**Background**
Builders of robot arms for laboratories and service work need a hand that can use objects and tools made for people. This is a dexterous robotic hand with five fingers, of adult size, for the right side. It bolts to the end of an arm and is commanded by the arm's host.

**Goals**
- Each finger opens and closes on its own. The thumb bends, and also swings at least 80° from beside the palm to face the fingers.
- Each full movement takes no more than 1.2 s.
- A bent fingertip presses with 10 N, and so does the thumb.
- One finger carries 98 N, hooked over its first segment, without power.
- A grip stays closed when the supply is cut.
- An open finger that is knocked from behind gives way by at least 30°.
- Fingertips return to within 2 mm.
- The palm bears a press of 40 N.

**Constraints**
- No more than 235 mm from mounting face to longest fingertip, 95 mm across the palm without the thumb, and 650 g.
- The arm's adapter has a plain 36 h7 spigot, 7.5 mm long. Four radial M3 countersunk screws hold it, 90° apart, at 45° to the palm and 4.5 mm above the mounting face.
- One four-pole M8 connector to IEC 61076-2-104 at the back of the wrist carries 24 V and RS-485. Consumption is 46 W with everything at rated load.
- Dry indoor use. The thumb's moving root must be covered against dirt in every position.
- 1,000 hands a year. This is a premium product: function comes before cost, but tooling has to pay back at that volume.
- The maker is a precision machine shop with its own moulding. Its gear hobber cuts only plain, straight rims, and assembly is by hand at the bench.

---

**What the loads ask for**

The hook load is the hardest requirement. I take it on the middle finger, 24 mm beyond the knuckle: 98 N × 24 mm = 2.35 N·m, held without current. The 10 N fingertip force is smaller, but the motor has to produce it. Holding and driving are therefore separate problems, and I want a transmission that a load cannot turn back.

Four fingers plus two thumb movements make six drives. Giving each outer finger joint its own motor would add four units of 17.4 g, or 70 g, with wires through every knuckle. I couple the outer joints to the knuckles instead, and the thumb's tip to its base. That makes eleven joints on six motors. The price is that a finger cannot set its two joints separately.

**Holding a finger without current**

Tendons are the first candidate. On a pulley of 10 mm radius the hook load pulls a tendon with 235 N, so every drive needs a brake, and there is no forearm to put it in. A worm wheel at each knuckle locks itself, but at the same 10 mm radius its small teeth, which our hobber leaves in point contact, would carry those 235 N.

A lead screw along the palm fits. An M4 thread of 0.7 mm pitch climbs at about 3.6° and locks while thread friction stays above about 0.055. A brass slider runs on it and pulls the first segment through links, on a lever of 10.3 to 14.4 mm. The hook load then pulls the links with 2.35 N·m / 10.3 mm = 228 N at worst.

A bronze thrust cup in the knuckle bracket takes that force at the screw's end. Its 2 mm pivot face sees 228 N / 3.1 mm² = 73 MPa, standing still. A threaded bronze bush at the other end takes pushes and sets 0.03 mm of end play. No thrust reaches the gearhead.

The motor is a 12 mm coreless unit with an 18:1 gearhead. At 28,000 rpm the slider moves 28,000 / 18 / 60 × 0.7 = 18 mm/s, and its stroke is 18 mm. At the current limit the motor gives 3.2 mN·m × 18 × 0.81 = 47 mN·m. With about 23 % efficiency through greased thread, cup and guide, that pulls 97 N, or 1 N·m at the shortest lever. Rated torque is 0.62 N·m.

The motors fan inward toward the wrist, where at least 3 mm remains between neighbouring cans.

**Curling the tip, and surviving a knock**

Two flat stainless rods cross each first segment from the knuckle bracket to the outer segment. At 78° of knuckle they curl the tip by 81 to 83°, depending on the finger's length. A torsion spring round the outer joint takes up play and opens the finger. At 15 N·mm/rad and 68° of preload it gives 18 N·mm open and 39 N·mm in a fist. That is light, so an open finger holds only about 2 to 5 times its own weight against closing.

A rigid link would pass a knock straight to the locked screw. I split it into two milled steel links with a pin between them, 0.8 mm before the line of pull. A pull presses them straight against a web. A knock folds them outward, and the finger yields by 40°.

First segments are die-cast zinc. They are tapered tubes with windows, slow to mill, and three lengths serve four fingers. Their insides need draft, and the pivot holes are reamed afterwards. Outer segments are glass-filled nylon with silicone moulded over the gripping side. Shouldered rivets make the segments' pivots: the shoulder holds each fork open, so rolling the tail over cannot clamp the joint.

**The thumb's two movements**

The bend drive sits inside the thumb. A 10 mm motor with a 42:1 gearhead turns a short M4 screw, and the slider crosses its 8.1 mm stroke in 1 s. At the limit it pulls 120 N on 12.8 mm, or 1.5 N·m; rated torque is 1 N·m. A second link from the same slider bends the tip.

For the swing, the pad stands 51 mm from the axis, so 10 N sideways needs 0.51 N·m. A gear motor on the axis would need a brake, and its 32 mm do not fit into the 16 mm between the wrist platform and the thumb's carrier. I lay the motor across the palm with a 49:1 gearhead and a 40:1 worm stage. It yields 1.5 mN·m × 49 × 0.8 × 40 × 0.29 = 0.68 N·m. Bushes and boot take 0.12, which leaves 0.55 rated and 0.75 at the current limit.

The hobber cuts no throat, so worm and wheel touch in points under 67 N. Both are therefore case-hardened 16MnCr5. The wheel keeps only a sector of teeth. Carrier and shaft are one piece of stainless 420, running in two bronze bushes.

A silicone boot covers the thumb's root from sleeve to palm. Separate rigid shields would have to slide over each other through 92° of swing and 35° of bend. One skin with folds does both.

**A backbone between wrist and knuckles**

The hook load bends the palm with 98 N × 124 mm = 12 N·m at the wrist. A milled 7075 chassis carries it. Beside the lead window two legs remain, together about 7.2 mm wide and 10 mm deep: 10,750 N·mm / 120 mm³ = 90 MPa. The 2.5 mm plate alone would see about 1,400 MPa there, so the ribs are essential. The foot is only 10 mm deep, which puts roughly 0.7 kN into its most loaded M3 screws.

The chassis stands on a turned platform whose top is cut at 8°, leaning the hand toward its palm. The turned collar below takes the arm's spigot, the four screws and the connector.

The covers curve both ways, so they are moulded: glass-filled nylon under a silicone palm pad, and PC-ABS at heel and back. None carries the finger loads.

**Wires, assembly and repair**

One board under the back shell holds six motor bridges, the controller and the RS-485 transceiver. Each motor has a six-wire lead. No wires run in the four fingers; only the thumb's lead crosses moving joints. Encoders count from a metal stop found once, and the counts are stored as the supply falls. The motor plugs are alike and told apart only by marker sleeves and lead lengths, which a hurried fitter can get wrong. That stays open: the plugs need keys that differ.

Each finger is built and set on its own housing. Chassis, collar and swing drive go onto the platform, then the fingers, board, palm cover, thumb, boot, heel cover and back shell. Three screws from the palm side release the back shell. With the board lifted, two more release a finger, which draws out upward with its motor. On the index finger, the tie that holds the thumb's lead is cut first. Riveted joints are not repaired singly, and the bonded boot is replaced once removed.

**Checked against the brief**

- Independent fingers and thumb swing: met, 92° between stops for the 80° asked.
- Time: met by calculation within 1.2 s: 1.0 s for fingers and thumb bend, 1.02 s for the swing.
- Bent fingertip, 10 N: met on paper at the current limit, with about 11 N on the middle finger between 38° and 78° of knuckle. At rated torque in a fist it is about 7 N, and a straight finger gives under 9 N even at the limit. The screw then holds what was reached. The efficiency is estimated, so this thin margin is to be measured.
- Thumb, 10 N: met at the limit. 1.5 N·m over an effective 112 mm gives 13 N, of which I count on 11. At rated torque it is 9 N.
- Hook load, 98 N: chassis (90 MPa, yield about 500) and thrust cup (73 MPa, yield over 200 in drawn bronze) hold by calculation. The slider's guide lips and the links are to be worked out and proof-loaded.
- Grip without supply: screws and worm lock by their angles. The worm needs friction above about 0.08, to be tested under vibration.
- Knock: met, 40° against 30°.
- Return within 2 mm: to be tested. The thumb's base adds an estimated 0.4 mm of side play at the pad.
- Palm press, 40 N: to be tested.
- Size: met, 210 mm high (235 allowed) and under 85 mm across the palm (95 allowed).
- Mass: met. The budget is 545 g; adding up the pieces gives about 574 g, so I overrun my budget by 29 g but stay under the 650 g limit. The specified 545 g must be corrected.
- Arm fit and connector: nominal sizes met, with a 36 mm bore 8 mm deep, four M3 countersinks at 45° and 4.5 mm up, and a four-pole M8 socket at the back. The bore still needs a tolerance for the h7 spigot.
- Power: met, 1.9 A × 24 V = 46 W. All drives at their limits draw 2.9 A, close to the 3.15 A fuse, whose derating is still to be checked.
- Covered thumb root: met by one skin bonded at both ends, though the boot's life under repeated stretch is to be tested. The fingers themselves are open to dust.
- Tooling payback: not shown. The zinc dies and the moulds must be costed at 1,000 hands a year before release.

design.py (build123d, millimetres) builds the pieces and their assembly, and ends with product, the parts list, where each made piece names the folder of its shop programs. Its other words: bodies: what moves as one, the first standing still; joins: how the copies of a body hold; joints: a tree, each at 0 in the pose drawn; stops: copies that meet at the end of a range; loops: pins that close a linkage; couples: gears, screws, belts and cables; springs: their two ends; order: each copy with the way it comes from, and how far; show: about six seconds of the product at work; stands: false if it is held, hung or bolted down; mounted: what a wall, door or bench holds; slings: cloth or cord fast to two bodies; bends: pressed aside as the other moves; part_of: the larger machine; carries: the load of its use; yearly: how many are made in a year; spec: the ratings, loads, sizes and flows of such a product; drives: what moves each axis; tools: tool points with their payload; harnesses: wires and cables with their ends, holds and runs, cut to length. Part 1 of 3:

FILE: design.py
"""Five-finger robot hand, right: six motors, eleven joints."""
import math
from functools import cache

from build123d import *


# ---------------------------------------------------------------- axes
LEAN = 8  # the hand leans toward its palm side
HAND = Rot(LEAN, 0, 0)
# knuckle in the hand's frame, fan angle, length of the first segment
FINGERS = {"index": ((29.4, 12.5, 120.6), 3.5, 34), "middle": ((9.7, 15, 122.7), 1, 40),
           "ring": ((-10.7, 15, 120), -2.5, 34), "little": ((-30.2, 11.5, 115.7), -5.5, 31)}
KNUCKLES = [Pos(*at) * Rot(0, fan, 0) for at, fan, _ in FINGERS.values()]
MID_LENGTH, LONG_LENGTH, _, SHORT_LENGTH = LENGTHS = [length for *_, length in FINGERS.values()]
KNUCKLE_RANGE, THUMB_RANGE, SWING_RANGE = 78, 35, (-1, 91)
KNOCK_RANGE, KNEE_RANGE = 40, 112  # so far an open finger gives way to a knock, and so far its links fold
# a finger's pins as (y, z) from its knuckle; ROD_PIN from its outer joint
CRANK_PIN, SLIDER_PIN, ROD_ANCHOR, ROD_PIN, JOINT_Y = (-11.5, 8.5), (-11.5, -10.5), (3.3, 6), (-5.5, 4), -1.5
KNEE_PIN = (-12.3, -3.3)  # 0.8 before the line of the pull, so that a push folds the two links outward
FINGER_STROKE = 18
SWING = Pos(21, -18, 0)  # the thumb's swing axis in the hand's frame
THUMB_AZIMUTH, THUMB_SPREAD = 10, 34
THUMB_OFFSET, THUMB_HEIGHT = -5, 45.6  # its base pin in the carrier's frame
# the thumb's pins as (x, z) in its own frame, z along its motor
TIP_PIVOT, TIP_PIN = (4.4, 73), (-7, 74.2)
BASE_PIN, PUSH_PIN, NUT_PIN, THUMB_STROKE = (-8, -4), (4.8, 0), (6.6, 61.8), 8.1
CARRIER = SWING * Rot(0, 0, -THUMB_AZIMUTH)
ON_CARRIER = Pos(0, THUMB_OFFSET, THUMB_HEIGHT) * Rot(0, THUMB_SPREAD, 0) * Pos(-BASE_PIN[0], 0, -BASE_PIN[1])
THUMB = CARRIER * ON_CARRIER
THUMB_TIP = THUMB * Pos(TIP_PIVOT[0], 0, TIP_PIVOT[1]) * Rot(0, 0, -90)

# ---------------------------------------------------------------- fits
PIN, BIG_PIN, ROOT_PIN = 2, 2.5, 4  # ISO 2338 m6, and the seats of the shouldered pivots
TAIL = {PIN: 1.6, BIG_PIN: 2, ROOT_PIN: 2.5}  # a shouldered pivot's thin end
DOWEL_DEPTH = 3
PRESS, RUN, REAMER_ROOM = -0.02, 0.03, 0.6  # reamers under and over a pin's size; room under a reamer's end
RIVET_PLAY, RIVET_TAPER = 0.02, 0.1  # a rivet's shank and tail under their holes; by so much a side its end tapers, and by half that its shoulder
RIVET_RUN = RUN - RIVET_PLAY  # a bore that runs on a rivet, over its nominal size
PITCH = {1.6: 0.35, 2: 0.4, 2.5: 0.45, 3: 0.5, 4: 0.7, 8: 0.5}
BUSH_PRESS, BUSH_PLAY = 0.04, 0.06  # a bush over its seat; its bore over its shaft, of which pressing takes half
BOND, SLIDE, LEAD_IN = 0.02, 0.05, 0.3  # play of a bonded seat; of each face of a slider; chamfer of a seat
FAR = 150

# ---------------------------------------------------------------- wrist
COLLAR_D, COLLAR_H, COLLAR_TOP_D, COLLAR_STRAIGHT = 49, 18, 43, 8
ARM_BORE, ARM_BORE_DEPTH = 36, 8  # takes the plain 36 h7 x 7.5 spigot of the arm's adapter
LEAD_ROOM_D, LEAD_ROOM_TOP = 35, 15  # above that bore's shoulder: the socket's rear, its wires and the screw heads
ARM_SCREW_Z, ARM_SCREW_ANGLES, ARM_SCREW_HOLE, ARM_SCREW_SINK = 4.5, (45, 135, 225, 315), 3.2, 6  # M3, ISO 7046
SOCKET_Z, SOCKET_Y, SOCKET_THREAD, SOCKET_FACE = 11, 23.2, 8, 15.6  # M8 panel socket, IEC 61076-2-104
PLATFORM_D, PLATFORM_SEAT, PLATFORM_TOP, SPIGOT_D, SPIGOT_H, GROOVE_D = 38, 17, 23, 23, 1.5, 41.2
COLLAR_SCREWS = [(14.5 * math.cos(math.radians(a)), 14.5 * math.sin(math.radians(a))) for a in (20, 160, 270)]
FOOT_SCREWS = [(-10.5, 13.2), (-3.5, 16.8), (3.5, 16.8), (10.5, 13.2)]  # in the hand's frame
FOOT_DOWELS, WIRE_HOLE, WIRE_HOLE_D = [(-5.6, 12.3), (5.6, 12.3)], (-4, 3), 9

# ---------------------------------------------------------------- palm, in the hand's frame
PARTING = 5
# z, left, right, front, back, fullness of the front, of the back, hollow of the palm
PALM_ROWS = [(13, -18.5, 19, -17, 22.8, 2, 2.1, 0), (19, -24.5, 25.2, -18.5, 24.8, 2.1, 2.3, 0), (25, -29, 30.8, -19.4, 26.3, 2.4, 2.6, 0),
             (32, -32.4, 35, -19.8, 27.5, 2.7, 2.9, 0), (42, -35.5, 38.5, -19.3, 28.6, 2.9, 3.2, 0), (55, -38.3, 40.2, -17.4, 29.2, 3, 3.3, 0.3),
             (72, -40.5, 40.9, -14, 29.3, 3.2, 3.3, 1.2), (93, -41.8, 41.1, -8.8, 28.8, 3.8, 3.3, 2), (106, -41.8, 41.1, -6.4, 28, 4.2, 3.3, 2.2),
             (118, -41.4, 40.8, -6, 26.8, 4.2, 3.3, 2.2), (130, -39.6, 39.6, -6, 24.8, 4.2, 3.3, 2.2)]
PAD_WALL, COVER_WALL, SHELL_WALL = 1, 1.5, 1.6
DECK_EDGE = [(-46, 99.5), (-32, 96.8), (-20, 99.2), (-9, 102.2), (7, 104), (19, 102.9), (30, 101.4), (46, 103.5)]
DECK_SLOPE, DECK_BEVEL, WALL_HEIGHT = 3, 1, 10.5
WALL_PLAN = [(-50, 9.5), (-24, 9.5), (-15, 14.5), (13, 14.5), (24, 12.5), (50, 12.5)]
CHEEK_EDGE, CHEEK_INSIDE, CHEEK_TOP = [(-3, 96), (9, 119), (19, 129)], (-39.6, 39), 109.5
CHEEK_DRAFT, SHUT_OFF = 1, 3  # before the parting, and behind it, where the mould's halves meet
RIM_EDGE = [(-46, 115), (-32, 119.2), (-22, 119.4), (-11, 123), (0, 122.8), (10, 125.4), (21, 122.6), (31, 123.8), (46, 120)]
RIM_HEIGHT = 1.4
SHELL_EDGE = [(33, 26.6), (25.5, 27.6), (21, 32), (17.5, 44), (13.5, 63), (7.5, 92)]
HOOK_WIDTH, SHELL_HOOK = 10, [(23.4, 25.9), (24.6, 25.9), (24.9, 27.9), (26, 27.9), (26.4, 30.4), (23.8, 29.4)]  # under the heel cover
# each arm of the heel cover lies on a tongue of the palm cover, and has a lip under the back shell: their width and play, and the lip's thickness
LAP, LAP_PLAY, LAP_WALL, TONGUE_Z, LIP_Z = 1.6, 0.1, 1, (37, 91), (37, 84)
TONGUE_FACE = 1.35  # under the skin
STAND_OFF = (4, 1, 1.75)  # ribs of the back shell that land on the heads of the board's lower screws: length, thickness, height above the board
SHELL_HINGE = (26.7, 27.3)  # y and z of the edge about which the hooked shell swings shut
PAD_TOP, RIB_TOP, RIB_PITCH, RIB_D, RIB_CROWN, RIB_BOW = 99.4, 96.3, 5.1, 2, 28, 500
RIB_ENDS = [41, 41, 28, 19.5, 15, 11, 6.5, 2.5, -2, -7]
SEAM_X, SEAM_Z, SEAM_D = 35.5, (68.5, 98.8), 0.9  # the fine bead down the pad's index side
DIMPLES, DIMPLE = [(-31.5, 108.5), (-11.5, 111), (9.3, 112.5), (31, 110)], (4, 12, 0.35)
COVER_SCREW, RIM_SCREW, SIDE_SCREWS = (-0.5, 108.5), (-0.5, 117.2), [(-37.3, 9.5, 104.7), (36.7, 12.5, 109)]
BOSS_D, BOSS_HOLE, HEEL_SCREWS, HEEL_TAB = 4, 1.4, [(-13.5, 33.5), (13.5, 33.5)], 6.4
THUMB_OPENING = [(9, 30.6), (17, 24.6), (26.2, 24.9), (31.8, 30.8), (35.8, 42), (37, 54), (33.5, 63), (25, 65), (12.3, 60.3), (6.7, 47)]
OPENING_LAND = [(-20, 25.3), (-6.4, 25.6, 0.5), (-1.2, 28.5, 2), (-1.2, 33.5, 8), (-3.2, 41, 30), (-4.2, 54, 10), (-8.5, 62, 1), (-20, 63)]  # blunts its outer edge
# the boot's bellows: the first fold's outline, then y and scale of its sections; the second fold's place and half axes
FOLD_OUTLINE = [(8.6, 30), (17, 23.2), (26.7, 23.6), (33.2, 30.2), (37.2, 42), (38.7, 54), (35, 64.5), (25, 67), (11.8, 61.3), (6.2, 47)]
FOLD_ROWS = [(4, 0.98), (-4, 0.98), (-12, 1), (-18, 1.03), (-22.7, 1.01), (-26.5, 0.92), (-29.6, 0.74), (-31.3, 0.5), (-31.9, 0.25)]
FOLD_CENTRE = (22.5, 45)
FOLD_PLACE, FOLD_AXES = Pos(28, -24.5, 49.5) * Rot(0, -9, 0) * Rot(0, 0, 42), (15.5, 9.5, 22.5)
BELLOWS_WALL = 0.8
# the boot's hem is a channel round the edge of pad and cover: reach and thickness of its lip outside; the same of its bead inside, and where that ends
HEM_LAP, HEM_LIP, HEM_BEAD = 4.5, 0.6, (2.5, 1.2, 27)
FOLD_BLEND, FOLD_BLEND_RUN = 2.8, (6.6, 11)  # the blend from the lip into the first fold, and the points of the outline between which it runs
# a third fold runs inward behind the thumb, nearly to the swing axis, and opens like a fan: (radius, z) of its crease
PLEAT, PLEAT_GAP = SWING * Rot(0, 0, 18), 1
PLEAT_CREASE = [(-3, 71), (4, 60.5), (8, 52), (9.6, 44), (12.5, 40.4), (22, 35)]
BOOT_WALL, BOOT_GRIP = 1, 0.5  # the mouth is stretched by 5 % onto the sleeve
# boot, in the thumb's frame: x, y, z, half width, half thickness, fullness, tilt about y, tilt about x
BOOT_ROWS = [(-2.6, 0, 7.5, 14, 7.5, 2.2, 36, 16), (-2.2, 0, 9.5, 17.6, 10.6, 2.3, 35, 16), (-1.6, 0, 13, 19, 12.2, 2.4, 31, 14),
             (-0.8, 0, 19, 18, 12.2, 2.5, 22, 9), (-0.8, 0, 26, 16.3, 11.7, 2.6, 13, 4), (-0.8, 0, 33, 14.8, 11.2, 2.8, 6, 1),
             (-0.4, 0, 40, 13.7, 10.8, 3, 1, 0), (0, 0, 44, 12.6, 10.5, 3.4, 0, 0), (0, 0, 46.2, 12.1, 10.3, 3.6, 0, 0)]
BOOT_EDGE, BOOT_SEAM = 0.8, (0.7, 0.3)  # the round of its mouth; width and height of the bead along its middle
SLEEVE, SLEEVE_WALL, SLEEVE_Z, SLEEVE_SCREW = (21.2, 17.4, 5.6), 1, (42, 67.4), (1, 53.5)
SLEEVE_RELIEF = 0.4  # its inside corners are that much tighter, where the tip's cheeks and the slider pass
SEAT_WIDTH, SEAT_TOP, SEAT_PLAY = 6, SLEEVE_SCREW[1] + 3, 0.03  # the sleeve's two seats on the segment
GUIDE_WIDTH, GUIDE_HEIGHT, GUIDE_ENDS = 1.2, 0.5, (49.7, SEAT_TOP)  # one seat lies between two guides, so that the sleeve cannot rock on its screws

# ---------------------------------------------------------------- fingers
ROOT_WIDTH, ROOT_GAP, LINK_GAP, WINDOW_TOP, ROOT_R = 14.4, 8.1, 5.5, 17, 3.8
EAR_WIDTH, EAR_GAP, EAR_R, SCOOP = 12.5, 10.1, 3, 13
KNUCKLE_FLATS, CRANK_FLATS = 13, 9.9  # across the seats of the pivots' heads
CAST_DRAFT = 1.1
CHEEK_WIDTH, CHEEK_GAP, CHEEK_R, LUG_WIDTH, LUG_R, COIL_ROOM, ROOT_TOP = 9.9, 7.5, 3.3, 3.2, 2.1, 3.4, (3.8, 6.4)
# z, half width, front, back, the seam between the glossy back and the rubber
LONG_TIP = [(3, 6.5, -8.3, 3.8, 0), (12, 5.9, -8.3, 3.3, -0.1), (24, 5.8, -10, 1.9, -1.5), (34, 5.6, -13.4, -1.7, -4.9),
            (42, 5.2, -16.6, -6, -8.9), (46, 4.1, -17, -8.9, -11), (48.3, 2.3, -15.9, -11.5, -12.3), (49, 0.8, -14.7, -13.1, -12.6)]
SHORT_TIP = [(3, 6.6, -8.5, 3.8, 0), (8, 6.1, -9.1, 2.8, -0.3), (15, 5.5, -10.8, 0.5, -2.6), (22, 5.1, -13.2, -2.8, -5.6),
             (28, 4.6, -15.2, -6.1, -8.5), (31.5, 3.6, -15.4, -8.4, -10.2), (33.5, 2.1, -14.5, -10.5, -11.2), (34.2, 0.8, -13.4, -11.9, -11.5)]
THUMB_ROWS = [(0, 7.3, -14.4, 3.6, 0), (5, 7.3, -15, 2.9, 0), (10, 7, -14.7, 1.9, -0.9), (15.5, 6.5, -13.2, 1.1, -1.7),
              (20.5, 5.5, -10.6, 1, -1.6), (23.8, 4.1, -7.6, 0.5, -1.4), (25.4, 2.2, -4.8, -0.7, -1.3), (25.9, 0.8, -3.3, -1.8, -1.3)]
THUMB_CHEEKS = (11.5, 6.3)
THUMB_HEEL, HEEL_BEVEL = (-11.7, 4.55), 45  # from this edge the pad's heel is bevelled, clear of the sleeve's rim when the thumb is bent
SPINE_COVER = 2.6  # the rubber before a tip's spine
ROD_SHEET, ROD_WIDTH, ROD_EYE, ROD_GAP, TIE_AT, TIE_D = 1, 2.6, 2.1, 3.4, 6, 1
ROD_BOW = ROD_EYE - ROD_WIDTH / 2  # a rod's waist lies to the palm side, clear of the spring's coil
LINK_DEPTH, SHORT_LINK_WIDTH, FORK_WIDTH, TONGUE, KNEE_R, FORK_SLOT = 4.6, 4.7, 5.2, 1.8, 2.1, (1.9, 5)
KNEE_WEB, TONGUE_END = (-11, 2.4), 3.7  # face and lower edge of the web on which the tongue lands when the links are straight
SLIDER_WIDTH, SLIDER_SLOT, SLIDER_FLOOR, SLIDER_CHIN, SLIDER_EAR = 7.9, 4.9, -16, -20.5, 2.5
SLIDER_Z, SLIDER_STOP, SLIDER_NECK = (-25, -14), -27.5, 5.8  # its foot in the housing's T-slot, and the nose that ends the stroke
BRACKET_WIDTH, BRACKET_FOOT, BRACKET_FRONT, BUSH_D = 7.95, -13.4, -7.3, 4
# music wire EN 10270-1 DH, 15 N mm/rad: 18 N mm on the open finger, which holds it against 2.2 to 4.9 times its weight; 39 N mm in a fist, half the wire's strength
SPRING_WIRE, SPRING_R, SPRING_PITCH, SPRING_TURNS, SPRING_LEGS, SPRING_ANGLES, SPRING_PRELOAD = 0.7, 2.75, 0.71, 9, (7, 3.6), (0.5, 78), 68
JOINT_BUSH_D = 4.5  # the outer joint's bearing, and the arbor of its spring

# ---------------------------------------------------------------- drives
SCREW_Y, SCREW_D, COLLAR_RING = -4, 4, 4.8  # lead screws M4
JOURNAL_D, JOURNAL_LENGTH, END_PLAY = 4, 2.5, 0.03
GLAND_THREAD, GLAND_Z, GLAND_SLOT = 8, (3.8, 6.5), (1.6, 0.6)  # the threaded bronze bush at a spindle's near end, which sets its end play
GLAND_TAP, GLAND_DRILL, SPINDLE_FOOT = 7.3, 8.2, GLAND_Z[1] - JOURNAL_LENGTH  # depths from a gearhead's face
CUP_D, CUP_LENGTH, CUP_BORE, CUP_DEPTH, CUP_PILOT = 5, 2.8, 3, 2, 4.8  # the bronze footstep bearing at a spindle's far end
GEARHEAD_D, FINGER_MOTOR_D, NOSE_D, NOSE_LENGTH = 10, 12, 8, 3.5
DRIVE_HEX, DRIVE_DEPTH, DRIVE_DRILL, DRIVE_MOUTH = 2, 1.8, 2.3, 2.6  # the closed socket inside a journal, in which a gearhead's hexagon floats
NOSE_FLAT, SET_SCREW, SET_SCREW_Z = 3.6, (2.5, 3), 2.1  # a set screw on the flat of its nose holds a gear motor and clocks its lead
FINGER_MOTOR, SWING_MOTOR = (12, 20, 3), (12, 17, 3)  # lengths of gearhead, motor and encoder
HOUSING_WIDTH, HOUSING_BACK, HOUSING_FLOOR, HOUSING_Z, CHANNEL, CHANNEL_END = 11.6, 3, -0.7, (-53.3, -4.3), 8, -45.7
LIP_Y, LIP_GAP, LIP_END, T_CUTTER = -5.8, 6, -15, 6  # the lips take the tilt of the link's pull off the screw
HOUSING_SCREWS, BRACKET_SCREW = (-17, -34), -8
WALL_TOP = [(HOUSING_FLOOR, -6), (-5.1, -6), (-5.1, -11.5), (BRACKET_FRONT, -11.5)]  # the walls key the bracket's foot against side loads
THUMB_MOTOR_Z, SEGMENT_WIDTH, THUMB_LUG, THUMB_WINDOW, THUMB_RAILS = 39, 11, 6, (50.5, 65.4), (-3, 4.4)
THRUST_SCREW, THRUST_BOSS, THUMB_PASSAGE = (2.5, 4.4), (-2.05, 68.8), 6.5  # the bronze stop that takes the pull of the thumb's grip
SPOOL_LENGTH, SPOOL_D, SPOOL_WAIST, SPOOL_FLATS = 17.6, 10.8, 7, 6  # the thumb's slider
THUMB_LINK_SHEET, THUMB_LINK_WIDTH, THUMB_LINK_EYE, THUMB_LINK_SLOT = 2.5, 3.4, 2.3, 2.7
MODULE, PRESSURE_ANGLE, WHEEL_TEETH, WHEEL_WIDTH, WORM_PITCH_D, WORM_LENGTH, WORM_Z, BACKLASH = 0.5, 14.5, 40, 3, 6.2, 6.4, 33, 0.04
SECTOR_TEETH, SECTOR_TURN, WHEEL_HUB, WHEEL_EDGE = 13, 54, 4.6, 0.5  # the wheel keeps only the teeth that the swing uses
# a hobbed wheel has no throat and meets its worm in points, so both are case-hardened and run in MoS2 grease, at 0.2 m/s;
# two teeth at least share the rated 67 N, at 1400 MPa
WORM_Y, WORM_LEAD = (MODULE * WHEEL_TEETH + WORM_PITCH_D) / 2, math.pi * MODULE
WORM_ANGLE = math.degrees(math.atan(MODULE / WORM_PITCH_D))
SWING_FACE, SWING_SEAT, SWING_BOSS, SWING_Z, SWING_GAP = -13, 4.2, 5.3, (27.7, 38.3), 3.4
SWING_SCREWS, SWING_DOWELS, SWING_FOOT = [(-16.5, 21.6), (-8.7, 21.6)], [(-17, 11.5), (-8.5, 14)], (-19.8, -5.5, 25)
SWING_FRONT, SWING_GUARD, SWING_BEVEL = 6.6, 11.8, (5, 4)  # the guard keeps the boot off the wheel's teeth
WHEEL_POCKET = [(3.6, (-11, 11)), (5.2, (-11, 10.3)), (SWING_FRONT, (-11, 9.6)), (8.2, (-8.6, 8.6)), (9.7, (-7, 7))]  # y of each floor and its span in x
SHAFT_D, SHAFT_END_D, SHAFT_HEX, HEX_PRESS, CARRIER_Z = 6, 4, 5, 0.02, (39, 49)
THUMB_BUSH_D, THUMB_ROOT_R, CARRIER_CHEEK = 5, 3.6, 1.9  # the swing's rated torque tilts the thumb with 1 N m: 14 MPa at this bush's ends
STOP_D, STOP_PIN, STOP_LUG = 3, tuple(Vector(6.8, 0).rotate(Axis.Z, 112))[:2], (2, 6.7)  # the swing's stop, and half width and reach of its lug

# ---------------------------------------------------------------- chassis and board
CHASSIS_FRONT, CHASSIS_FACE, CHASSIS_BACK, BOARD_Y, BOARD_THICK = 10.5, 18, 20.5, 21.5, 1
BOARD_WIDTH, BOARD_Z, BOARD_NOTCH = 51, (49, 105), (19, 63, 76)
SOCKET_ROW, INLET_X = (-15.5, -5.5, 4.5, 14.5), -4.2  # along the board; the host's socket lies between two motors
BOARD_SOCKETS = {"index": "J2", "middle": "J3", "ring": "J4", "little": "J5", "thumb": "J6", "swing": "J7", "host": "J1"}
BOARD_SCREWS = [(-10.5, 59.5), (10.5, 59.5), (-20.5, 101), (20.5, 101)]


# ================================================================ sketches and features
def outline(points):
    """A closed sketch through (u, v) or (u, v, corner radius)."""
    with BuildSketch() as sketch:
        with BuildLine():
            Polyline(*[p[:2] for p in points], close=True)
        make_face()
        for u, v, *radius in points:
            if radius:
                fillet(sketch.vertices().sort_by_distance((u, v, 0))[0], radius[0])
    return sketch.sketch


def curved(points, corners=()):
    """A sketch with a smooth edge through points, closed over corners, or in itself."""
    with BuildSketch() as sketch:
        with BuildLine():
            Spline(*points, periodic=not corners)
            if corners:
                Polyline(points[-1], *corners, points[0])
        make_face()
    return sketch.sketch


def panel(u0, u1, v0, v1, radius=0):
    with BuildSketch() as sketch:
        with Locations(((u0 + u1) / 2, (v0 + v1) / 2)):
            RectangleRounded(abs(u1 - u0), abs(v1 - v0), radius) if radius else Rectangle(abs(u1 - u0), abs(v1 - v0))
    return sketch.sketch


def band(*eyes):
    """What a belt round these circles (u, v, radius) encloses, anticlockwise; a negative radius is a hollow corner, 0 a sharp one."""
    runs = []
    for (u0, v0, r0), (u1, v1, r1) in zip(eyes, eyes[1:] + eyes[:1]):
        way = math.atan2(v1 - v0, u1 - u0) + math.asin((r0 - r1) / math.hypot(u1 - u0, v1 - v0))
        side = Vector(math.sin(way), -math.cos(way))
        runs.append((Vector(u0, v0) + side * r0, Vector(u1, v1) + side * r1))
    with BuildSketch() as sketch:
        with BuildLine():
            for (start, end), (following, _) in zip(runs, runs[1:] + runs[:1]):
                Line(start, end)
                if (following - end).length > 1e-6:
                    TangentArc(end, following, tangent=end - start)
        make_face()
    return sketch.sketch


def prism(axis, low, high, sketch, mode=Mode.ADD):
    """Extrudes a sketch drawn in (y, z), (x, z) or (x, y) along the third axis."""
    plane = {"x": Plane.YZ.offset(low), "y": Plane.XZ.offset(-high), "z": Plane.XY.offset(low)}[axis]
    return extrude(plane * sketch, high - low, dir=plane.z_dir, mode=mode, clean=False)


def cut(axis, low, high, sketch):
    return prism(axis, low, high, sketch, Mode.SUBTRACT)


def trim(axis, sketch):
    return prism(axis, -FAR, FAR, sketch, Mode.INTERSECT)


def turned(points, at=(0, 0, 0), way=(0, 0, 1), mode=Mode.ADD):
    """Revolves (radius, length) about a line."""
    return revolve(Plane(at, z_dir=way).location * (Plane.XZ * outline(points)), Axis(at, way), mode=mode)


def bore(at, way, *steps):
    """A stepped hole from its mouth: (diameter, depth), widest first."""
    points, start = [(0, 0)], 0
    for d, depth in steps:
        points, start = points + [(d / 2, start), (d / 2, depth)], depth
    turned(points + [(0, start)], at, way, Mode.SUBTRACT)


def tapped(at, way, d, depth):
    bore(at, way, (d, depth), (d - PITCH[d], depth + 2 * PITCH[d]))


def countersunk(at, way, d, head, depth):
    turned([(0, 0), (head / 2, 0), (d / 2, (head - d) / 2), (d / 2, depth), (0, depth)], at, way, Mode.SUBTRACT)


def lead_in(at, way, d):
    countersunk(at, way, d - 0.2, d + 2 * LEAD_IN, 2 * LEAD_IN)


def dowel_hole(at, way, d, depth):
    bore(at, way, (d, depth), (round(d - 0.1, 1), depth + REAMER_ROOM))


def rivet_hole(at, d, face):
    """Across a fork: a lead-in and the shank's size in the cheek whose outside is at x = face, the tail's size through the other."""
    bore((FAR / 2, *at), (-1, 0, 0), (d, FAR / 2), (TAIL[d], FAR))
    lead_in((face, *at), (-1, 0, 0), d)


def pin_hole(axis, at, d):
    bore(*(((-FAR / 2, *at), (1, 0, 0)) if axis == "x" else ((at[0], -FAR / 2, at[1]), (0, 1, 0))), (d, FAR))


def slope(degrees):
    return math.tan(math.radians(degrees))


# ================================================================ sculpted bodies
def blend(rows, knots, at):
    """The row at a place between the given ones, on curves that never overshoot them."""
    rates = [[(v - u) / (k1 - k0) for u, v in zip(a, b)] for a, b, k0, k1 in zip(rows, rows[1:], knots, knots[1:])]
    slopes = [rates[0], *([2 * p * q / (p + q) if p * q > 0 else 0 for p, q in zip(a, b)] for a, b in zip(rates, rates[1:])), rates[-1]]
    k = sum(at > knot for knot in knots[1:-1])
    h = knots[k + 1] - knots[k]
    t = (at - knots[k]) / h
    return [(1 + 2 * t) * (1 - t) ** 2 * a + t * (1 - t) ** 2 * h * p + t * t * (3 - 2 * t) * b + t * t * (t - 1) * h * q
            for a, b, p, q in zip(rows[k], rows[k + 1], slopes[k], slopes[k + 1])]


def oval(a, b, fullness, degrees):
    """A point of a superellipse."""
    c, s = math.cos(math.radians(degrees)), math.sin(math.radians(degrees))
    r = (abs(c) ** fullness + abs(s) ** fullness) ** (-1 / fullness)
    return a * r * c, b * r * s


def lofted(point, stations, count=24, seam=90):
    """A smooth solid through the closed sections point(station, degrees)."""
    rings = [[Vector(point(s, seam + 360 * k / count)) for k in range(count)] for s in stations]
    return Solid.make_loft([Wire([Edge.make_spline(ring, periodic=True, parameters=list(range(count + 1)))]) for ring in rings])


def steps(low, high, count):
    return [low + (high - low) * k / count for k in range(count + 1)]


def palm_point(z, degrees, inset=0):
    knots = [row[0] for row in PALM_ROWS]
    row, above = blend(PALM_ROWS, knots, z), blend(PALM_ROWS, knots, z + 0.1)
    left, right, front, back = (row[i] + inset * math.hypot(1, (above[i] - row[i]) / 0.1) * (1 if i % 2 else -1) for i in range(1, 5))
    behind = math.sin(math.radians(degrees)) > 0
    x, y = oval((right - left) / 2, (back - front) / 2, row[6] if behind else row[5], degrees)
    depth = back - PARTING if behind else PARTING - front
    x, y = oval((right - left) / 2, depth, row[6] if behind else row[5], math.degrees(math.atan2(y / depth, 2 * x / (right - left))))
    return Vector(x + (left + right) / 2, PARTING + y + (0 if behind else row[7] * math.exp(-((x - 3) / 18) ** 2)), z)


@cache
def palm(inset):
    """The palm's outer body, or what lies so far under its skin."""
    return lofted(lambda z, a: palm_point(z, a, inset), steps(PALM_ROWS[0][0], PALM_ROWS[-1][0], 20), 36, 80)


def tip_point(rows, share, degrees):
    knots = [0]
    for a, b in zip(rows, rows[1:]):
        knots.append(knots[-1] + math.hypot(b[0] - a[0], 2 * (b[1] - a[1])))
    z, half, front, back, _ = blend(rows, knots, share * knots[-1])
    x, y = oval(half, (back - front) / 2, (3.6 if rows is THUMB_ROWS else 2.7) * (1 - share) + 2 * share, degrees)
    return Vector(x, y + (front + back) / 2, z)


def tip_body(rows):
    return lofted(lambda s, a: tip_point(rows, s, a), steps(0, 1, 18), 20, 72)


def slanted(sketch, mode=Mode.ADD, draft=DECK_SLOPE):
    """Extrudes a front view along y, rising toward the back by the draft of the palm's top edges."""
    way = Vector(0, 1, slope(draft))
    return extrude(Pos(way * -40) * (Plane.XZ * sketch), 80, dir=way, mode=mode, clean=False)


def above(edge, shift=0, y=0):
    """The front view of all that lies above an edge, which is given at the depth y."""
    points = [(x, z + shift - y * slope(DECK_SLOPE)) for x, z in edge]
    return curved(points, [(points[-1][0], FAR), (points[0][0], FAR)])


def rib_line(top, x):
    return top - (x - RIB_CROWN) ** 2 / RIB_BOW


PAD_EDGE = [(x, rib_line(PAD_TOP, x)) for x in steps(-46, 46, 4)]


def under_collar(height=COLLAR_H):
    """All below the collar's top, in the hand's frame."""
    return HAND.inverse() * Solid.make_box(FAR, FAR, 30, Plane((-FAR / 2, -FAR / 2, height - 30)))


def before(y):
    """The side view of all that lies in front of a depth."""
    return panel(-FAR, y, -FAR, FAR)


def before_shell(shift=0):
    """The side view of all that lies in front of the back shell's edge."""
    edge = [(y - shift, z - shift) for y, z in SHELL_EDGE]
    return curved(edge, [(PARTING - shift, edge[-1][1]), (PARTING - shift, FAR), (-FAR, FAR), (-FAR, -FAR), (FAR, -FAR), (FAR, edge[0][1])])


def before_cheeks():
    return outline([*CHEEK_EDGE, (CHEEK_EDGE[-1][0], FAR), (-40, FAR), (-40, CHEEK_EDGE[0][1])])


def between_cheeks():
    left, right = CHEEK_INSIDE
    side = [((PARTING - y) * slope(angle), y) for y, angle in ((-25, CHEEK_DRAFT), (PARTING, 0), (23, SHUT_OFF))]
    return outline([(right + out, y) for out, y in side] + [(left - out, y) for out, y in side[::-1]])


def before_wall(shift=0):
    return outline([*[(x, y + shift) for x, y in WALL_PLAN], (50, -50), (-50, -50)])


@cache
def folds(inset):
    """The two folds of the bellows round the thumb's root."""
    cx, cz = FOLD_CENTRE
    rings = []
    for y, size in FOLD_ROWS:
        ring = []
        for x, z in FOLD_OUTLINE:
            f = size * (1 - inset / math.hypot(x - cx, z - cz))
            ring.append(Vector(cx + (x - cx) * f, y + inset * math.sqrt(max(0, 1 - size ** 2)), cz + (z - cz) * f))
        rings.append(Wire([Edge.make_spline(ring, periodic=True, parameters=list(range(len(ring) + 1)))]))
    a, b, c = (half - inset for half in FOLD_AXES)

    def second(latitude, degrees):
        size, y = oval(1, b, 2.2, latitude)
        x, z = oval(a * size, c * size, 2.3, degrees)
        return x, y, z

    with BuildPart() as body:
        add(Solid.make_loft(rings))
        add(FOLD_PLACE * lofted(second, steps(-82, 82, 10), 16, 0))
    return body.part


def boot_point(row, degrees, inset):
    x, y, z, a, b, fullness, tilt, roll = row
    return (Pos(x, y, z) * Rot(0, tilt, 0) * Rot(roll, 0, 0) * Pos(*oval(a - inset, b - inset, fullness, degrees))).position


@cache
def boot_body(inset):
    return lofted(lambda row, degrees: boot_point(row, degrees, inset), BOOT_ROWS, 24, 105)


def boot_mouth():
    def point(rise, degrees):
        out, up = oval(BOOT_EDGE, BOOT_EDGE, 2, rise)
        return boot_point(BOOT_ROWS[-1], degrees, BOOT_EDGE + 0.03 - out) + (0, 0, up)

    return lofted(point, steps(0, 80, 4), 24, 105)


# ================================================================ wrist and covers
def make_wrist_collar():
    r, top = COLLAR_D / 2, COLLAR_TOP_D / 2
    with BuildPart() as collar:
        with BuildSketch(Plane.XZ):
            with BuildLine():
                TangentArc((r, COLLAR_STRAIGHT), (top, COLLAR_H), tangent=(0, 1))
                Polyline((top, COLLAR_H), (GROOVE_D / 2, COLLAR_H), (GROOVE_D / 2, PLATFORM_SEAT), (SPIGOT_D / 2, PLATFORM_SEAT),
                         (SPIGOT_D / 2, LEAD_ROOM_TOP), (LEAD_ROOM_D / 2, LEAD_ROOM_TOP), (LEAD_ROOM_D / 2, ARM_BORE_DEPTH), (ARM_BORE / 2, ARM_BORE_DEPTH),
                         (ARM_BORE / 2, 0.5), (ARM_BORE / 2 + 0.5, 0), (r - 0.4, 0), (r, 0.4), (r, COLLAR_STRAIGHT))
            make_face()
        revolve(axis=Axis.Z)
        for angle in ARM_SCREW_ANGLES:
            out = Vector(1, 0, 0).rotate(Axis.Z, angle)
            countersunk(out * r + (0, 0, ARM_SCREW_Z), -out, ARM_SCREW_HOLE, ARM_SCREW_SINK, 8)
        bore((0, r, SOCKET_Z), (0, -1, 0), (SOCKET_FACE, r - SOCKET_Y), (SOCKET_THREAD, 8.5))
        for x, y in COLLAR_SCREWS:
            bore((x, y, LEAD_ROOM_TOP), (0, 0, 1), (2.8, 3))
    return collar.part


def deck_bevel():
    """What is taken off the deck's front edge; it runs out before the cheeks."""
    edge = Edge.make_spline([Vector(point) for point in DECK_EDGE])
    line = [edge @ share for share in steps(0, 1, 40)]
    rings = []
    for degrees in steps(210, 330, 30):
        z = PAD_TOP
        for _ in range(4):
            at = palm_point(z, degrees)
            z = blend([(p.Y,) for p in line], [p.X for p in line], at.X)[0] + at.Y * slope(DECK_SLOPE)
        up = Vector(0, 0, 1)
        inward = up.cross(palm_point(z, degrees + 0.5) - palm_point(z, degrees - 0.5)).normalized()
        size = DECK_BEVEL * (1 - 1.2 * ((degrees - 270) / 60) ** 10)
        rings.append(Wire.make_polygon([at + inward * (size + 0.6) + up * 0.6, at - inward * 0.6 + up * 0.6, at - inward * 0.6 - up * (size + 0.6)]))
    return Solid.make_loft(rings)


def make_palm_cover():
    """The hard shell under the pad, with the rim, the deck round the sliders and the wall behind them."""
    with BuildPart() as deck:
        add(palm(SHELL_WALL + 0.2))
        slanted(above(DECK_EDGE, -COVER_WALL), Mode.INTERSECT)
        slanted(above(DECK_EDGE, WALL_HEIGHT), Mode.SUBTRACT)
        trim("z", before_wall(COVER_WALL))
        trim("z", between_cheeks())
    with BuildPart() as scoop:
        slanted(above(DECK_EDGE))
        trim("z", before_wall())
    with BuildPart() as cheeks:
        prism("z", 90, CHEEK_TOP, panel(-60, 60, -10, 20))  # blunt tips
        cut("z", 90, 140, between_cheeks())
        cut("x", -FAR, FAR, before_cheeks())
    with BuildPart() as opening:
        add(scoop.part)
        add(cheeks.part, mode=Mode.SUBTRACT)
    with BuildPart() as room:
        add(palm(PAD_WALL + COVER_WALL))
        slanted(above(DECK_EDGE, -COVER_WALL), Mode.SUBTRACT)
    with BuildPart() as rim:
        add(palm(0))
        slanted(above(PAD_EDGE), Mode.INTERSECT, -1)
    with BuildPart() as tongue:  # hooks into the collar's groove
        turned([(PLATFORM_D / 2 + 0.2, PLATFORM_SEAT + 0.15), (GROOVE_D / 2 - 0.15, PLATFORM_SEAT + 0.15),
                (GROOVE_D / 2 - 0.15, COLLAR_H + 0.9), (PLATFORM_D / 2 + 0.2, COLLAR_H + 0.9)])
        trim("z", panel(-12, 12, -FAR, 0))
    with BuildPart() as laps:
        add(palm(TONGUE_FACE))
        trim("x", panel(PARTING - 1, PARTING + LAP, *TONGUE_Z, 0.8))
    with BuildPart() as cover:
        add(palm(PAD_WALL))
        add(rim.part)
        trim("x", before(PARTING))
        add(laps.part)
        add(deck.part)
        add(room.part, mode=Mode.SUBTRACT)
        add(opening.part, mode=Mode.SUBTRACT)
        add(deck_bevel(), mode=Mode.SUBTRACT)
        add(under_collar(), mode=Mode.SUBTRACT)
        add(HAND.inverse() * tongue.part)
        cut("y", -40, 1, curved(THUMB_OPENING))
        cut("x", THUMB_OPENING[2][0], FAR, outline(OPENING_LAND))
        for knuckle in KNUCKLES:
            add(knuckle * drive_notch(), mode=Mode.SUBTRACT)
        for x, z in [COVER_SCREW, *[(x, z) for x, _, z in SIDE_SCREWS]]:
            bore((x, PARTING + 1, z), (0, 1, 0), (2, 15))
    return cover.part


@cache
def drive_notch():
    """Room in the deck for a slider and its housing; a finger draws out through it with its motor."""
    fork, body = SLIDER_WIDTH / 2 + 0.4, FINGER_MOTOR_D / 2 + 0.1
    side = [(fork, -15.3, 0.6), (fork + 0.1, -9.6), (body, -9.6), (body + 0.2, 6)]
    with BuildPart() as notch:
        prism("z", -24, 5, outline(side + [(-x, *rest) for x, *rest in side[::-1]]))
    return notch.part


def pad_rib(top, end):
    """A round rib across the pad, which sinks into it at both ends."""
    def on_skin(degrees, inset):
        z = top
        for _ in range(4):
            z = rib_line(top, palm_point(z, degrees).X)
        return palm_point(z, degrees, inset)

    last = next(a for a in steps(190, 350, 640) if on_skin(a, 0).X >= end or a == 350)
    fine = steps(188, last, 200)
    run = [0]
    for a, b in zip(fine, fine[1:]):
        run.append(run[-1] + (on_skin(b, 0) - on_skin(a, 0)).length)
    rings = []
    for s, size in [(0, 0.15), (1, 0.7), *[(s, 1) for s in steps(2.6, run[-1] - 2.6, round(run[-1] / 4))], (run[-1] - 1, 0.7), (run[-1], 0.15)]:
        a = blend([(a,) for a in fine], run, s)[0]
        way = (on_skin(a + 0.5, 0) - on_skin(a - 0.5, 0)).normalized()
        rings.append(Wire.make_circle(size * RIB_D / 2, Plane(on_skin(a, 0.3), x_dir=Vector(0, 0, 1).cross(way), z_dir=way)))
    return Solid.make_loft(rings)


def pad_seam():
    (low, high), rings = SEAM_Z, []
    for z, size in [(low, 0.15), *[(z, 1) for z in steps(low + 1, high - 1, 14)], (high, 0.15)]:
        degrees = min(steps(300, 350, 500), key=lambda a: abs(palm_point(z, a).X - SEAM_X))
        rings.append(Wire.make_circle(size * SEAM_D / 2, Plane(palm_point(z, degrees, 0.15), x_dir=(-1, 1, 0), z_dir=(0, 0, 1))))
    return Solid.make_loft(rings)


def pad_body(depth):
    with BuildPart() as pad:
        add(palm(0))
        trim("x", before(PARTING))
        slanted(above(PAD_EDGE), Mode.SUBTRACT, -1)
        add(under_collar(), mode=Mode.SUBTRACT)
        add([pad_rib(RIB_TOP - k * RIB_PITCH, end) for k, end in enumerate(RIB_ENDS)])
        add(pad_seam())
        add(palm(depth), mode=Mode.SUBTRACT)
        cut("y", -40, 1, curved(THUMB_OPENING))
    return pad.part


def make_palm_pad():
    return pad_body(PAD_WALL)


def pleat(wall=0):
    """The gap of the hidden fold, or that gap with its walls."""
    crease = [(r - wall, z - wall / 2) for r, z in PLEAT_CREASE]
    with BuildPart() as fold:
        prism("y", -PLEAT_GAP / 2 - wall, PLEAT_GAP / 2 + wall, curved(crease, [(60, crease[-1][1]), (60, crease[0][1])]))
    return PLEAT * fold.part


def sleeve_section(inset=0, relief=0):
    width, thick, radius = SLEEVE
    return panel(inset - width / 2, width / 2 - inset, inset - thick / 2, thick / 2 - inset, radius - inset - relief)


@cache
def boot_room(share=1):
    """The inside of the boot and its folds; with a share of their walls, a body that ends within them."""
    with BuildPart() as tube:
        add(boot_body(BOOT_WALL * share))
        cut("z", SLEEVE_Z[0] + 2 - share, FAR, panel(-30, 30, -30, 30))
        prism("z", 30, 70, sleeve_section(BOOT_GRIP * share))
    with BuildPart() as room:
        add(folds(BELLOWS_WALL * share))
        add(THUMB * tube.part)
    return room.part


def round_opening(more):
    """The front view of the thumb's opening, so much wider all round."""
    return curved([Vector(point) + (Vector(point) - Vector(FOLD_CENTRE)).normalized() * more for point in THUMB_OPENING])


def on_palm(x, z, inset=0):
    """The point of the palm's front that lies at this place of the front view."""
    angles = steps(200, 345, 58)
    return palm_point(z, blend([(a,) for a in angles], [palm_point(z, a, inset).X for a in angles], x)[0], inset)


def fold_blend():
    count, (first, last), rings = len(FOLD_OUTLINE), FOLD_BLEND_RUN, []
    edge = Edge.make_spline([Vector(point) for point in FOLD_OUTLINE], periodic=True, parameters=list(range(count + 1))).geom_adaptor()
    for share in steps(0, 1, 18):
        here, ahead = (Vector(edge.Value((first + (last - first) * share + more) % count)) for more in (0, 0.01))
        out, size = (ahead - here).normalized().cross(Vector(0, 0, 1)), FOLD_BLEND * (1 - 0.85 * (2 * share - 1) ** 6)
        corner, toe = (on_palm(*tuple(here + out * far)[:2], -HEM_LIP + 0.15) for far in (-BELLOWS_WALL / 2, size))
        top = corner - (0, size + 0.6, 0)
        hollow = Edge.make_three_point_arc(toe, corner + (toe + top - corner * 2) * 0.35, top)
        rings.append(Wire([Edge.make_line(corner, toe), hollow, Edge.make_line(top, corner)]))
    return Solid.make_loft(rings)


def boot_seam():
    (width, height), end = BOOT_SEAM, BOOT_ROWS[-1][2] - BOOT_EDGE
    with BuildPart() as seam:
        add(boot_body(-height))
        add(THUMB.inverse() * folds(-height))
        prism("y", -width / 2, width / 2, outline([(-40, end), (-40, 14), (-20, 2), (8, -40), (40, -40), (40, end)]), Mode.INTERSECT)
    return THUMB * seam.part


def make_thumb_boot():
    """One skin from the sleeve to the palm, so that the whole of its length shares the stretch of the swing."""
    (reach, bead, end), wall = HEM_BEAD, PAD_WALL + COVER_WALL
    with BuildPart() as lip:
        prism("y", -40, -1, round_opening(HEM_LAP) - round_opening(-0.1))
        add(palm(-HEM_LIP), mode=Mode.INTERSECT)
        add(palm(0), mode=Mode.SUBTRACT)
    with BuildPart() as groove:
        prism("y", -41, 0, round_opening(HEM_LAP) - round_opening(0))
        add(palm(wall), mode=Mode.SUBTRACT)
    with BuildPart() as hem:
        prism("y", -40, -2, (round_opening(reach) - round_opening(-BELLOWS_WALL)) & panel(0, end, 0, FAR))
        add(palm(-HEM_LIP * 0.8), mode=Mode.INTERSECT)
        add(palm(wall + bead), mode=Mode.SUBTRACT)
        add(groove.part, mode=Mode.SUBTRACT)
    with BuildPart() as leaves:
        add(pleat(BELLOWS_WALL))
        add(folds(BELLOWS_WALL / 2), mode=Mode.INTERSECT)
    with BuildPart() as cuff:
        add(boot_body(0))
        add(boot_mouth())
    with BuildPart() as boot:
        add(folds(0))
        trim("x", before(-1.5))
        add(fold_blend())
        add(THUMB * cuff.part)
        add(boot_seam())
        add(boot_room(), mode=Mode.SUBTRACT)
        add(palm(-HEM_LIP / 2), mode=Mode.SUBTRACT)
        add(leaves.part)
        add(pleat(), mode=Mode.SUBTRACT)
        add(lip.part)
        add(hem.part)
    return boot.part


def make_thumb_sleeve():
    thick, half = SLEEVE[1], SEAT_WIDTH / 2
    x, z = SLEEVE_SCREW
    with BuildPart() as sleeve:
        prism("z", *SLEEVE_Z, sleeve_section())
        cut("z", *SLEEVE_Z, sleeve_section(SLEEVE_WALL, SLEEVE_RELIEF))
        for side in (1, -1):
            wall, seat = side * (thick / 2 - SLEEVE_WALL), side * (SEGMENT_WIDTH / 2 + SEAT_PLAY)
            pad = [(-4.8, wall), (-half, wall, 1.6), (-half, seat), (half, seat), (half, wall, 1.6), (4.8, wall)]
            prism("z", SLEEVE_Z[0], SEAT_TOP, outline(pad + [(4.8, wall + side * 0.5), (-4.8, wall + side * 0.5)]))
            bore((x, side * thick / 2, z), (0, -side, 0), (3.4, 1), (1.8, 4))
    return sleeve.part


def lip_side():
    """The side view of the heel cover's lips, with their roots."""
    return (before_shell(-LAP) - before_shell(LAP_WALL + 0.2)) & panel(0, 30, *LIP_Z)


def make_heel_cover():
    with BuildPart() as tabs:
        for x, z in HEEL_SCREWS:
            prism("y", CHASSIS_BACK, 30, panel(x - HEEL_TAB / 2, x + HEEL_TAB / 2, z - 6.3, z - 3))
        trim("x", before_shell(0.1))
        for x, z in HEEL_SCREWS:
            prism("y", CHASSIS_BACK, CHASSIS_BACK + COVER_WALL, band((x, z, HEEL_TAB / 2), (x - HEEL_TAB / 2, z - 6.3, 0), (x + HEEL_TAB / 2, z - 6.3, 0)))
        add(palm(SHELL_WALL / 2), mode=Mode.INTERSECT)
    with BuildPart() as lips:
        prism("x", -60, 60, lip_side())
        add(palm(SHELL_WALL + LAP_PLAY + LAP_WALL), mode=Mode.SUBTRACT)
    with BuildPart() as room:
        add(palm(SHELL_WALL))
        add(lips.part, mode=Mode.SUBTRACT)
    with BuildPart() as rebates:
        add(palm(TONGUE_FACE - LAP_PLAY))
        trim("x", panel(PARTING - 1, PARTING + LAP + LAP_PLAY, TONGUE_Z[0] - 0.5, TONGUE_Z[1] + 2))
    with BuildPart() as ledges:
        add(palm(SHELL_WALL + LAP_PLAY))
        prism("x", -FAR, FAR, before_shell(0.1))
    with BuildPart() as heel:
        add(palm(0))
        add(room.part, mode=Mode.SUBTRACT)
        add(ledges.part, mode=Mode.INTERSECT)
        cut("x", -FAR, FAR, before(PARTING))
        add(rebates.part, mode=Mode.SUBTRACT)
        add(tabs.part)
        add(under_collar(), mode=Mode.SUBTRACT)
        for at in HEEL_SCREWS:
            pin_hole("y", at, 2.4)
    return heel.part


SHELL_SCREWS = [(RIM_SCREW[0], CHASSIS_BACK, RIM_SCREW[1]), *[(x, y + COVER_WALL, z) for x, y, z in SIDE_SCREWS]]


def make_back_shell():
    width, length, depth = DIMPLE
    with BuildPart() as dimples:
        for x, z in DIMPLES:
            prism("y", 12, 40, band((x, z - (length - width) / 2, width / 2), (x, z + (length - width) / 2, width / 2)))
        add(palm(depth), mode=Mode.SUBTRACT)
    with BuildPart() as bosses:
        for at in SHELL_SCREWS:
            turned([(0, 0), (BOSS_D / 2, 0), (BOSS_D / 2 + 0.3, 16), (0, 16)], at, (0, 1, 0))
        for x, y, z in SHELL_SCREWS[1:]:
            prism("x", *sorted((x, 1.2 * x)), outline([(y + 0.5, z - 0.5), (y + 16, z - 0.75), (y + 16, z + 0.75), (y + 0.5, z + 0.5)]))
        long, thick, y = *STAND_OFF[:2], BOARD_Y + BOARD_THICK + STAND_OFF[2]
        for x, z in BOARD_SCREWS[:2]:
            tapered("y", [(y + rise, panel(x - long / 2 - more, x + long / 2 + more, z + 0.3 - more, z + 0.3 + thick + more)) for rise, more in ((0, 0), (6, 0.08))])
        add(palm(SHELL_WALL / 2), mode=Mode.INTERSECT)
    with BuildPart() as shell:
        add(palm(0))
        add(palm(SHELL_WALL), mode=Mode.SUBTRACT)
        cut("x", -FAR, FAR, before_shell())
        slanted(above(RIM_EDGE, -RIM_HEIGHT, 25), Mode.SUBTRACT)
        cut("x", -FAR, FAR, before_cheeks())
        add(dimples.part, mode=Mode.SUBTRACT)
        add(bosses.part)
        prism("x", -HOOK_WIDTH / 2, HOOK_WIDTH / 2, outline(SHELL_HOOK))
        for at in SHELL_SCREWS:
            bore(at, (0, 1, 0), (BOSS_HOLE, 4.3))
    return shell.part

def make_knuckle_rim():
    with BuildPart() as rim:
        add(palm(-0.2))
        add(palm(SHELL_WALL + 0.2), mode=Mode.SUBTRACT)
        slanted(above(RIM_EDGE, -RIM_HEIGHT, 25), Mode.INTERSECT)
        slanted(above(RIM_EDGE, 0, 25), Mode.SUBTRACT)
        cut("x", -FAR, FAR, before_cheeks())
    return rim.part


# ================================================================ fingers
def segment_body(length):
    # z, half width, front, back
    rows = [(-5, ROOT_WIDTH / 2, -14.8, 4.2), (8, ROOT_WIDTH / 2 - 0.2, -14.4, 4), (19, 6.4, -11.4, 3.3), (length - 6, 6.8, -10.4, 2.9), (length + 4, 6.8, -10, 2.7)]

    def point(z, degrees):
        _, half, front, back = blend(rows, [row[0] for row in rows], z)
        x, y = oval(half, (back - front) / 2, 3.5 + 0.9 * math.sin(math.radians(degrees)), degrees)
        return x, y + (front + back) / 2, z

    return lofted(point, steps(rows[0][0], rows[-1][0], 12), 24, 105)


def tapered(axis, sections, mode=Mode.ADD):
    """A straight loft through (place on the axis, sketch)."""
    plane = {"x": Plane.YZ, "y": Plane.XZ, "z": Plane.XY}[axis]
    return loft([plane.offset(-at if axis == "y" else at) * sketch.face() for at, sketch in sections], ruled=True, mode=mode)


def below_window():
    return outline([(-25, -30), (15, -30), (15, WINDOW_TOP + 3.5), (-25, WINDOW_TOP - 1.7)])


@cache
def segment_room(length):
    """The inside of a first segment: the window for bracket and link below, the bore for the rods above."""
    def window(more):
        side = [(LINK_GAP / 2 + more, -20), (LINK_GAP / 2 + more, -8.6 - more), (ROOT_GAP / 2 + more, -8.6 - more, 0.8), (ROOT_GAP / 2 + more, 10)]
        return outline(side + [(-x, *rest) for x, *rest in side[::-1]])

    def tube(more):
        half = EAR_GAP / 2 + more
        return outline([(-half, -9.4 - more, 4.3), (half, -9.4 - more, 4.3), (half, 1.7 + more, 1.8), (-half, 1.7 + more, 1.8)])

    draft = slope(CAST_DRAFT)
    with BuildPart() as lower:
        tapered("z", [(-6, window(12 * draft)), (WINDOW_TOP + 4, window((2 - WINDOW_TOP) * draft))])
        trim("x", below_window())
    with BuildPart() as room:
        tapered("z", [(WINDOW_TOP - 2, tube((WINDOW_TOP + 1 - length) * draft)), (length + 5, tube(8 * draft))])
        cut("x", -FAR, FAR, below_window())
        add(lower.part)
        low, high = EAR_GAP / 2 - 0.4 * draft, EAR_GAP / 2 + 8 * draft
        prism("y", -5, 10, outline([(-low, length - 3.4), (low, length - 3.4), (high, length + 5), (-high, length + 5)]))
    return room.part


def segment_side(length):
    """Side view: the root round the knuckle, the crank, the scoop and the ear."""
    return band((0, 0, ROOT_R), (7, 8, 0), (7, length - 9, 0), (JOINT_Y, length, EAR_R), (-10.6, length - 3.4, -6),
                (-16, length - SCOOP - 5, 0), (-16, 6.2, 0), (-9, 4, -2))


def segment_casting(length):
    with BuildPart() as segment:
        add(segment_body(length))
        trim("x", segment_side(length))
        add(segment_room(length), mode=Mode.SUBTRACT)
        for side in (1, -1):
            tapered("x", [(side * (CRANK_FLATS / 2 + depth), band((-25, 5, 17 + more), (-25, 0, 17 + more))) for depth, more in ((0, 0), (3, 0.3))], Mode.SUBTRACT)
            turned([(0, 0), (2.3, 0), (3.3, 1), (0, 1)], (side * KNUCKLE_FLATS / 2, 0, 0), (side, 0, 0), Mode.SUBTRACT)
            tapered("x", [(side * (EAR_WIDTH / 2 + depth), panel(-12, 8, length - 5 - more, length + 6)) for depth, more in ((0, 0), (1.5, 3))], Mode.SUBTRACT)
    return segment.part


def segment_holes(length):
    return [((0, 0), BIG_PIN, KNUCKLE_FLATS / 2), (CRANK_PIN, PIN, CRANK_FLATS / 2), ((JOINT_Y, length), BIG_PIN, EAR_WIDTH / 2)]


def first_segment(length):
    with BuildPart() as segment:
        add(segment_casting(length))
        for hole in segment_holes(length):
            rivet_hole(*hole)
    return segment.part


def make_finger_segment():
    return first_segment(MID_LENGTH)


def make_middle_finger_segment():
    return first_segment(LONG_LENGTH)


def make_little_finger_segment():
    return first_segment(SHORT_LENGTH)


def behind_seam(rows):
    """Side view of the glossy back's side of a tip."""
    seam = [(row[4], row[0]) for row in rows[2:-2]]
    end = (rows[-1][4] + (rows[-1][4] - rows[-3][4]), 2 * rows[-1][0] - rows[-3][0])
    with BuildSketch() as sketch:
        with BuildLine():
            Spline((0, 5), *seam, end, tangents=[(0, 1), Vector(end) - Vector(seam[-1])])
            Polyline(end, (end[0], FAR), (FAR, FAR), (FAR, -FAR), (0, -FAR), (0, 5))
        make_face()
    return sketch.sketch


def wedge(half, taper=1):
    """Plan of a wall that thins both ways from the parting; a gap has a negative taper."""
    side = [(half - 20 * slope(taper), -20), (half, 0), (half - 20 * slope(taper), 20)]
    return outline(side + [(-x, y) for x, y in side[::-1]])


def tip_spine(rows):
    """Side view of the rib that carries the rubber."""
    inner = rows[1:5]
    return outline([(inner[0][2] + SPINE_COVER, 5.5), (1, 5.5), *[(row[4] + 0.8, row[0]) for row in inner[1:]], (inner[-1][2] + 3, inner[-1][0], 1.5),
                    *[(row[2] + SPINE_COVER, row[0]) for row in inner[-2:0:-1]]])


THUMB_TIP_PIN = (TIP_PIN[0] - TIP_PIVOT[0], TIP_PIN[1] - TIP_PIVOT[1])
THUMB_CEILING = 4.1


def tip_root(rows):
    """Cheeks, lug and spine of an outer segment."""
    low, high = ROOT_TOP
    with BuildPart() as spine:
        prism("x", -3, 3, tip_spine(rows))
        if rows is not THUMB_ROWS:
            prism("x", -3, 3, band((*ROD_PIN, LUG_R), (0, 0, -COIL_ROOM), (0.1, COIL_ROOM + 0.1, 0), (0, 10, 0)))
        trim("z", wedge(LUG_WIDTH / 2 + 0.05))
    with BuildPart() as gap:
        prism("z", -5, THUMB_CEILING if rows is THUMB_ROWS else low, wedge((THUMB_CHEEKS[1] if rows is THUMB_ROWS else CHEEK_GAP) / 2, -0.7))
        if rows is THUMB_ROWS:
            trim("x", outline([(-20, -5), (20, -5), (20, THUMB_CEILING), (0, THUMB_CEILING - 0.3), (-20, THUMB_CEILING)]))
    with BuildPart() as root:
        if rows is THUMB_ROWS:
            prism("x", -8, 8, band((*THUMB_TIP_PIN, EAR_R - 0.2), (0, 0, EAR_R), (0, high, 0), (-11.6, high - 0.2, 0)))
        else:
            prism("x", -8, 8, band((0, 0, CHEEK_R), (1.2, high, 0), (-2.8, high, 0)))
        trim("z", wedge((THUMB_CHEEKS[0] if rows is THUMB_ROWS else CHEEK_WIDTH) / 2, 0.7))
        add(gap.part, mode=Mode.SUBTRACT)
        add(spine.part)
    return root.part


def above_root(rows):
    """Side view of what the skin of a tip covers: it leaves the pins free."""
    if rows is THUMB_ROWS:
        y, z = THUMB_HEEL
        bevel = [(y - 20, z + 20 * slope(HEEL_BEVEL), 0), (y, z, 0)]
        return band((20, 4.5, 0), (20, 60, 0), (-30, 60, 0), *bevel, (*THUMB_TIP_PIN, -3.3), (-6.3, 2.2, 1.6), (-0.6, 1, -3.3))
    return band((20, 4.3, 0), (20, 60, 0), (-30, 60, 0), (-30, 26, 0), (*ROD_PIN, -2.6), (-2.6, 4, 0))


def tip_moulding(rows):
    with BuildPart() as core:
        add(tip_body(rows))
        trim("x", above_root(rows))
        trim("x", behind_seam(rows))
        add(tip_root(rows))
    return core.part


THUMB_TIP_HOLES = [((0, 0), BIG_PIN, THUMB_CHEEKS[0] / 2), (THUMB_TIP_PIN, BIG_PIN, THUMB_CHEEKS[0] / 2 - 0.1)]
# mouth, way in, size
TIP_HOLES = [((CHEEK_WIDTH / 2, 0, 0), (-1, 0, 0), JOINT_BUSH_D), ((-LUG_WIDTH / 2, *ROD_PIN), (1, 0, 0), PIN + RIVET_RUN)]


def tip_core(rows):
    with BuildPart() as core:
        add(tip_moulding(rows))
        if rows is THUMB_ROWS:
            for hole in THUMB_TIP_HOLES:
                rivet_hole(*hole)
        else:
            for mouth, inward, d in TIP_HOLES:
                pin_hole("x", mouth[1:], d)
                lead_in(mouth, inward, d)
    return core.part


def tip_skin(rows):
    """A tip's outer body with the pimples on its gripping side."""
    size, levels = (1, steps(0.29, 0.7, 6)) if rows is THUMB_ROWS else (0.7, steps(0.62, 0.83, 5))
    with BuildPart() as skin:
        add(tip_body(rows))
        trim("x", above_root(rows))
        pimples = []
        for k, share in enumerate(levels):
            for degrees in (240, 260, 280, 300) if k % 2 else (230, 250, 270, 290, 310):
                at = tip_point(rows, share, degrees)
                along = (tip_point(rows, share + 0.01, degrees) - at).normalized()
                out = (tip_point(rows, share, degrees + 1) - at).cross(along).normalized()
                pimples.append(Solid.make_sphere(size, Plane(at - out * 0.72 * size, x_dir=-out, z_dir=along), -90, 90))
        add(pimples)
    return skin.part


def tip_pad(rows):
    with BuildPart() as pad:
        add(tip_skin(rows))
        cut("x", -FAR, FAR, behind_seam(rows))
        add(tip_root(rows), mode=Mode.SUBTRACT)
        if rows is THUMB_ROWS:
            cut("z", -5, 4.4, wedge(THUMB_CHEEKS[0] / 2, 0.7))
    return pad.part


def make_fingertip():
    return tip_core(LONG_TIP)


def make_little_fingertip():
    return tip_core(SHORT_TIP)


def make_thumb_tip():
    return tip_core(THUMB_ROWS)


def make_finger_pad():
    return tip_pad(LONG_TIP)


def make_little_finger_pad():
    return tip_pad(SHORT_TIP)


def make_thumb_pad():
    return tip_pad(THUMB_ROWS)


def rod_vector(length):
    """From the rods' anchor to their pin on the outer segment."""
    return Vector(0, JOINT_Y + ROD_PIN[0] - ROD_ANCHOR[0], length + ROD_PIN[1] - ROD_ANCHOR[1])


def rod_side(span):
    """A flat link along x with an eye at each end and one straight edge."""
    neck, blend_r, waist = ROD_EYE + 2.4, 3.5, ROD_EYE - ROD_WIDTH
    return band((0, 0, ROD_EYE), (neck, waist - blend_r, -blend_r), (span - neck, waist - blend_r, -blend_r), (span, 0, ROD_EYE))


def rod_holes(length):
    """The two rods of a pair lie end for end, so each rivet has its shank in one and its tail in the other."""
    span = rod_vector(length).length
    return [(0, 0, PIN), (TIE_AT, ROD_BOW, TIE_D), (span - TIE_AT, ROD_BOW, TIE_D), (span, 0, TAIL[PIN])]
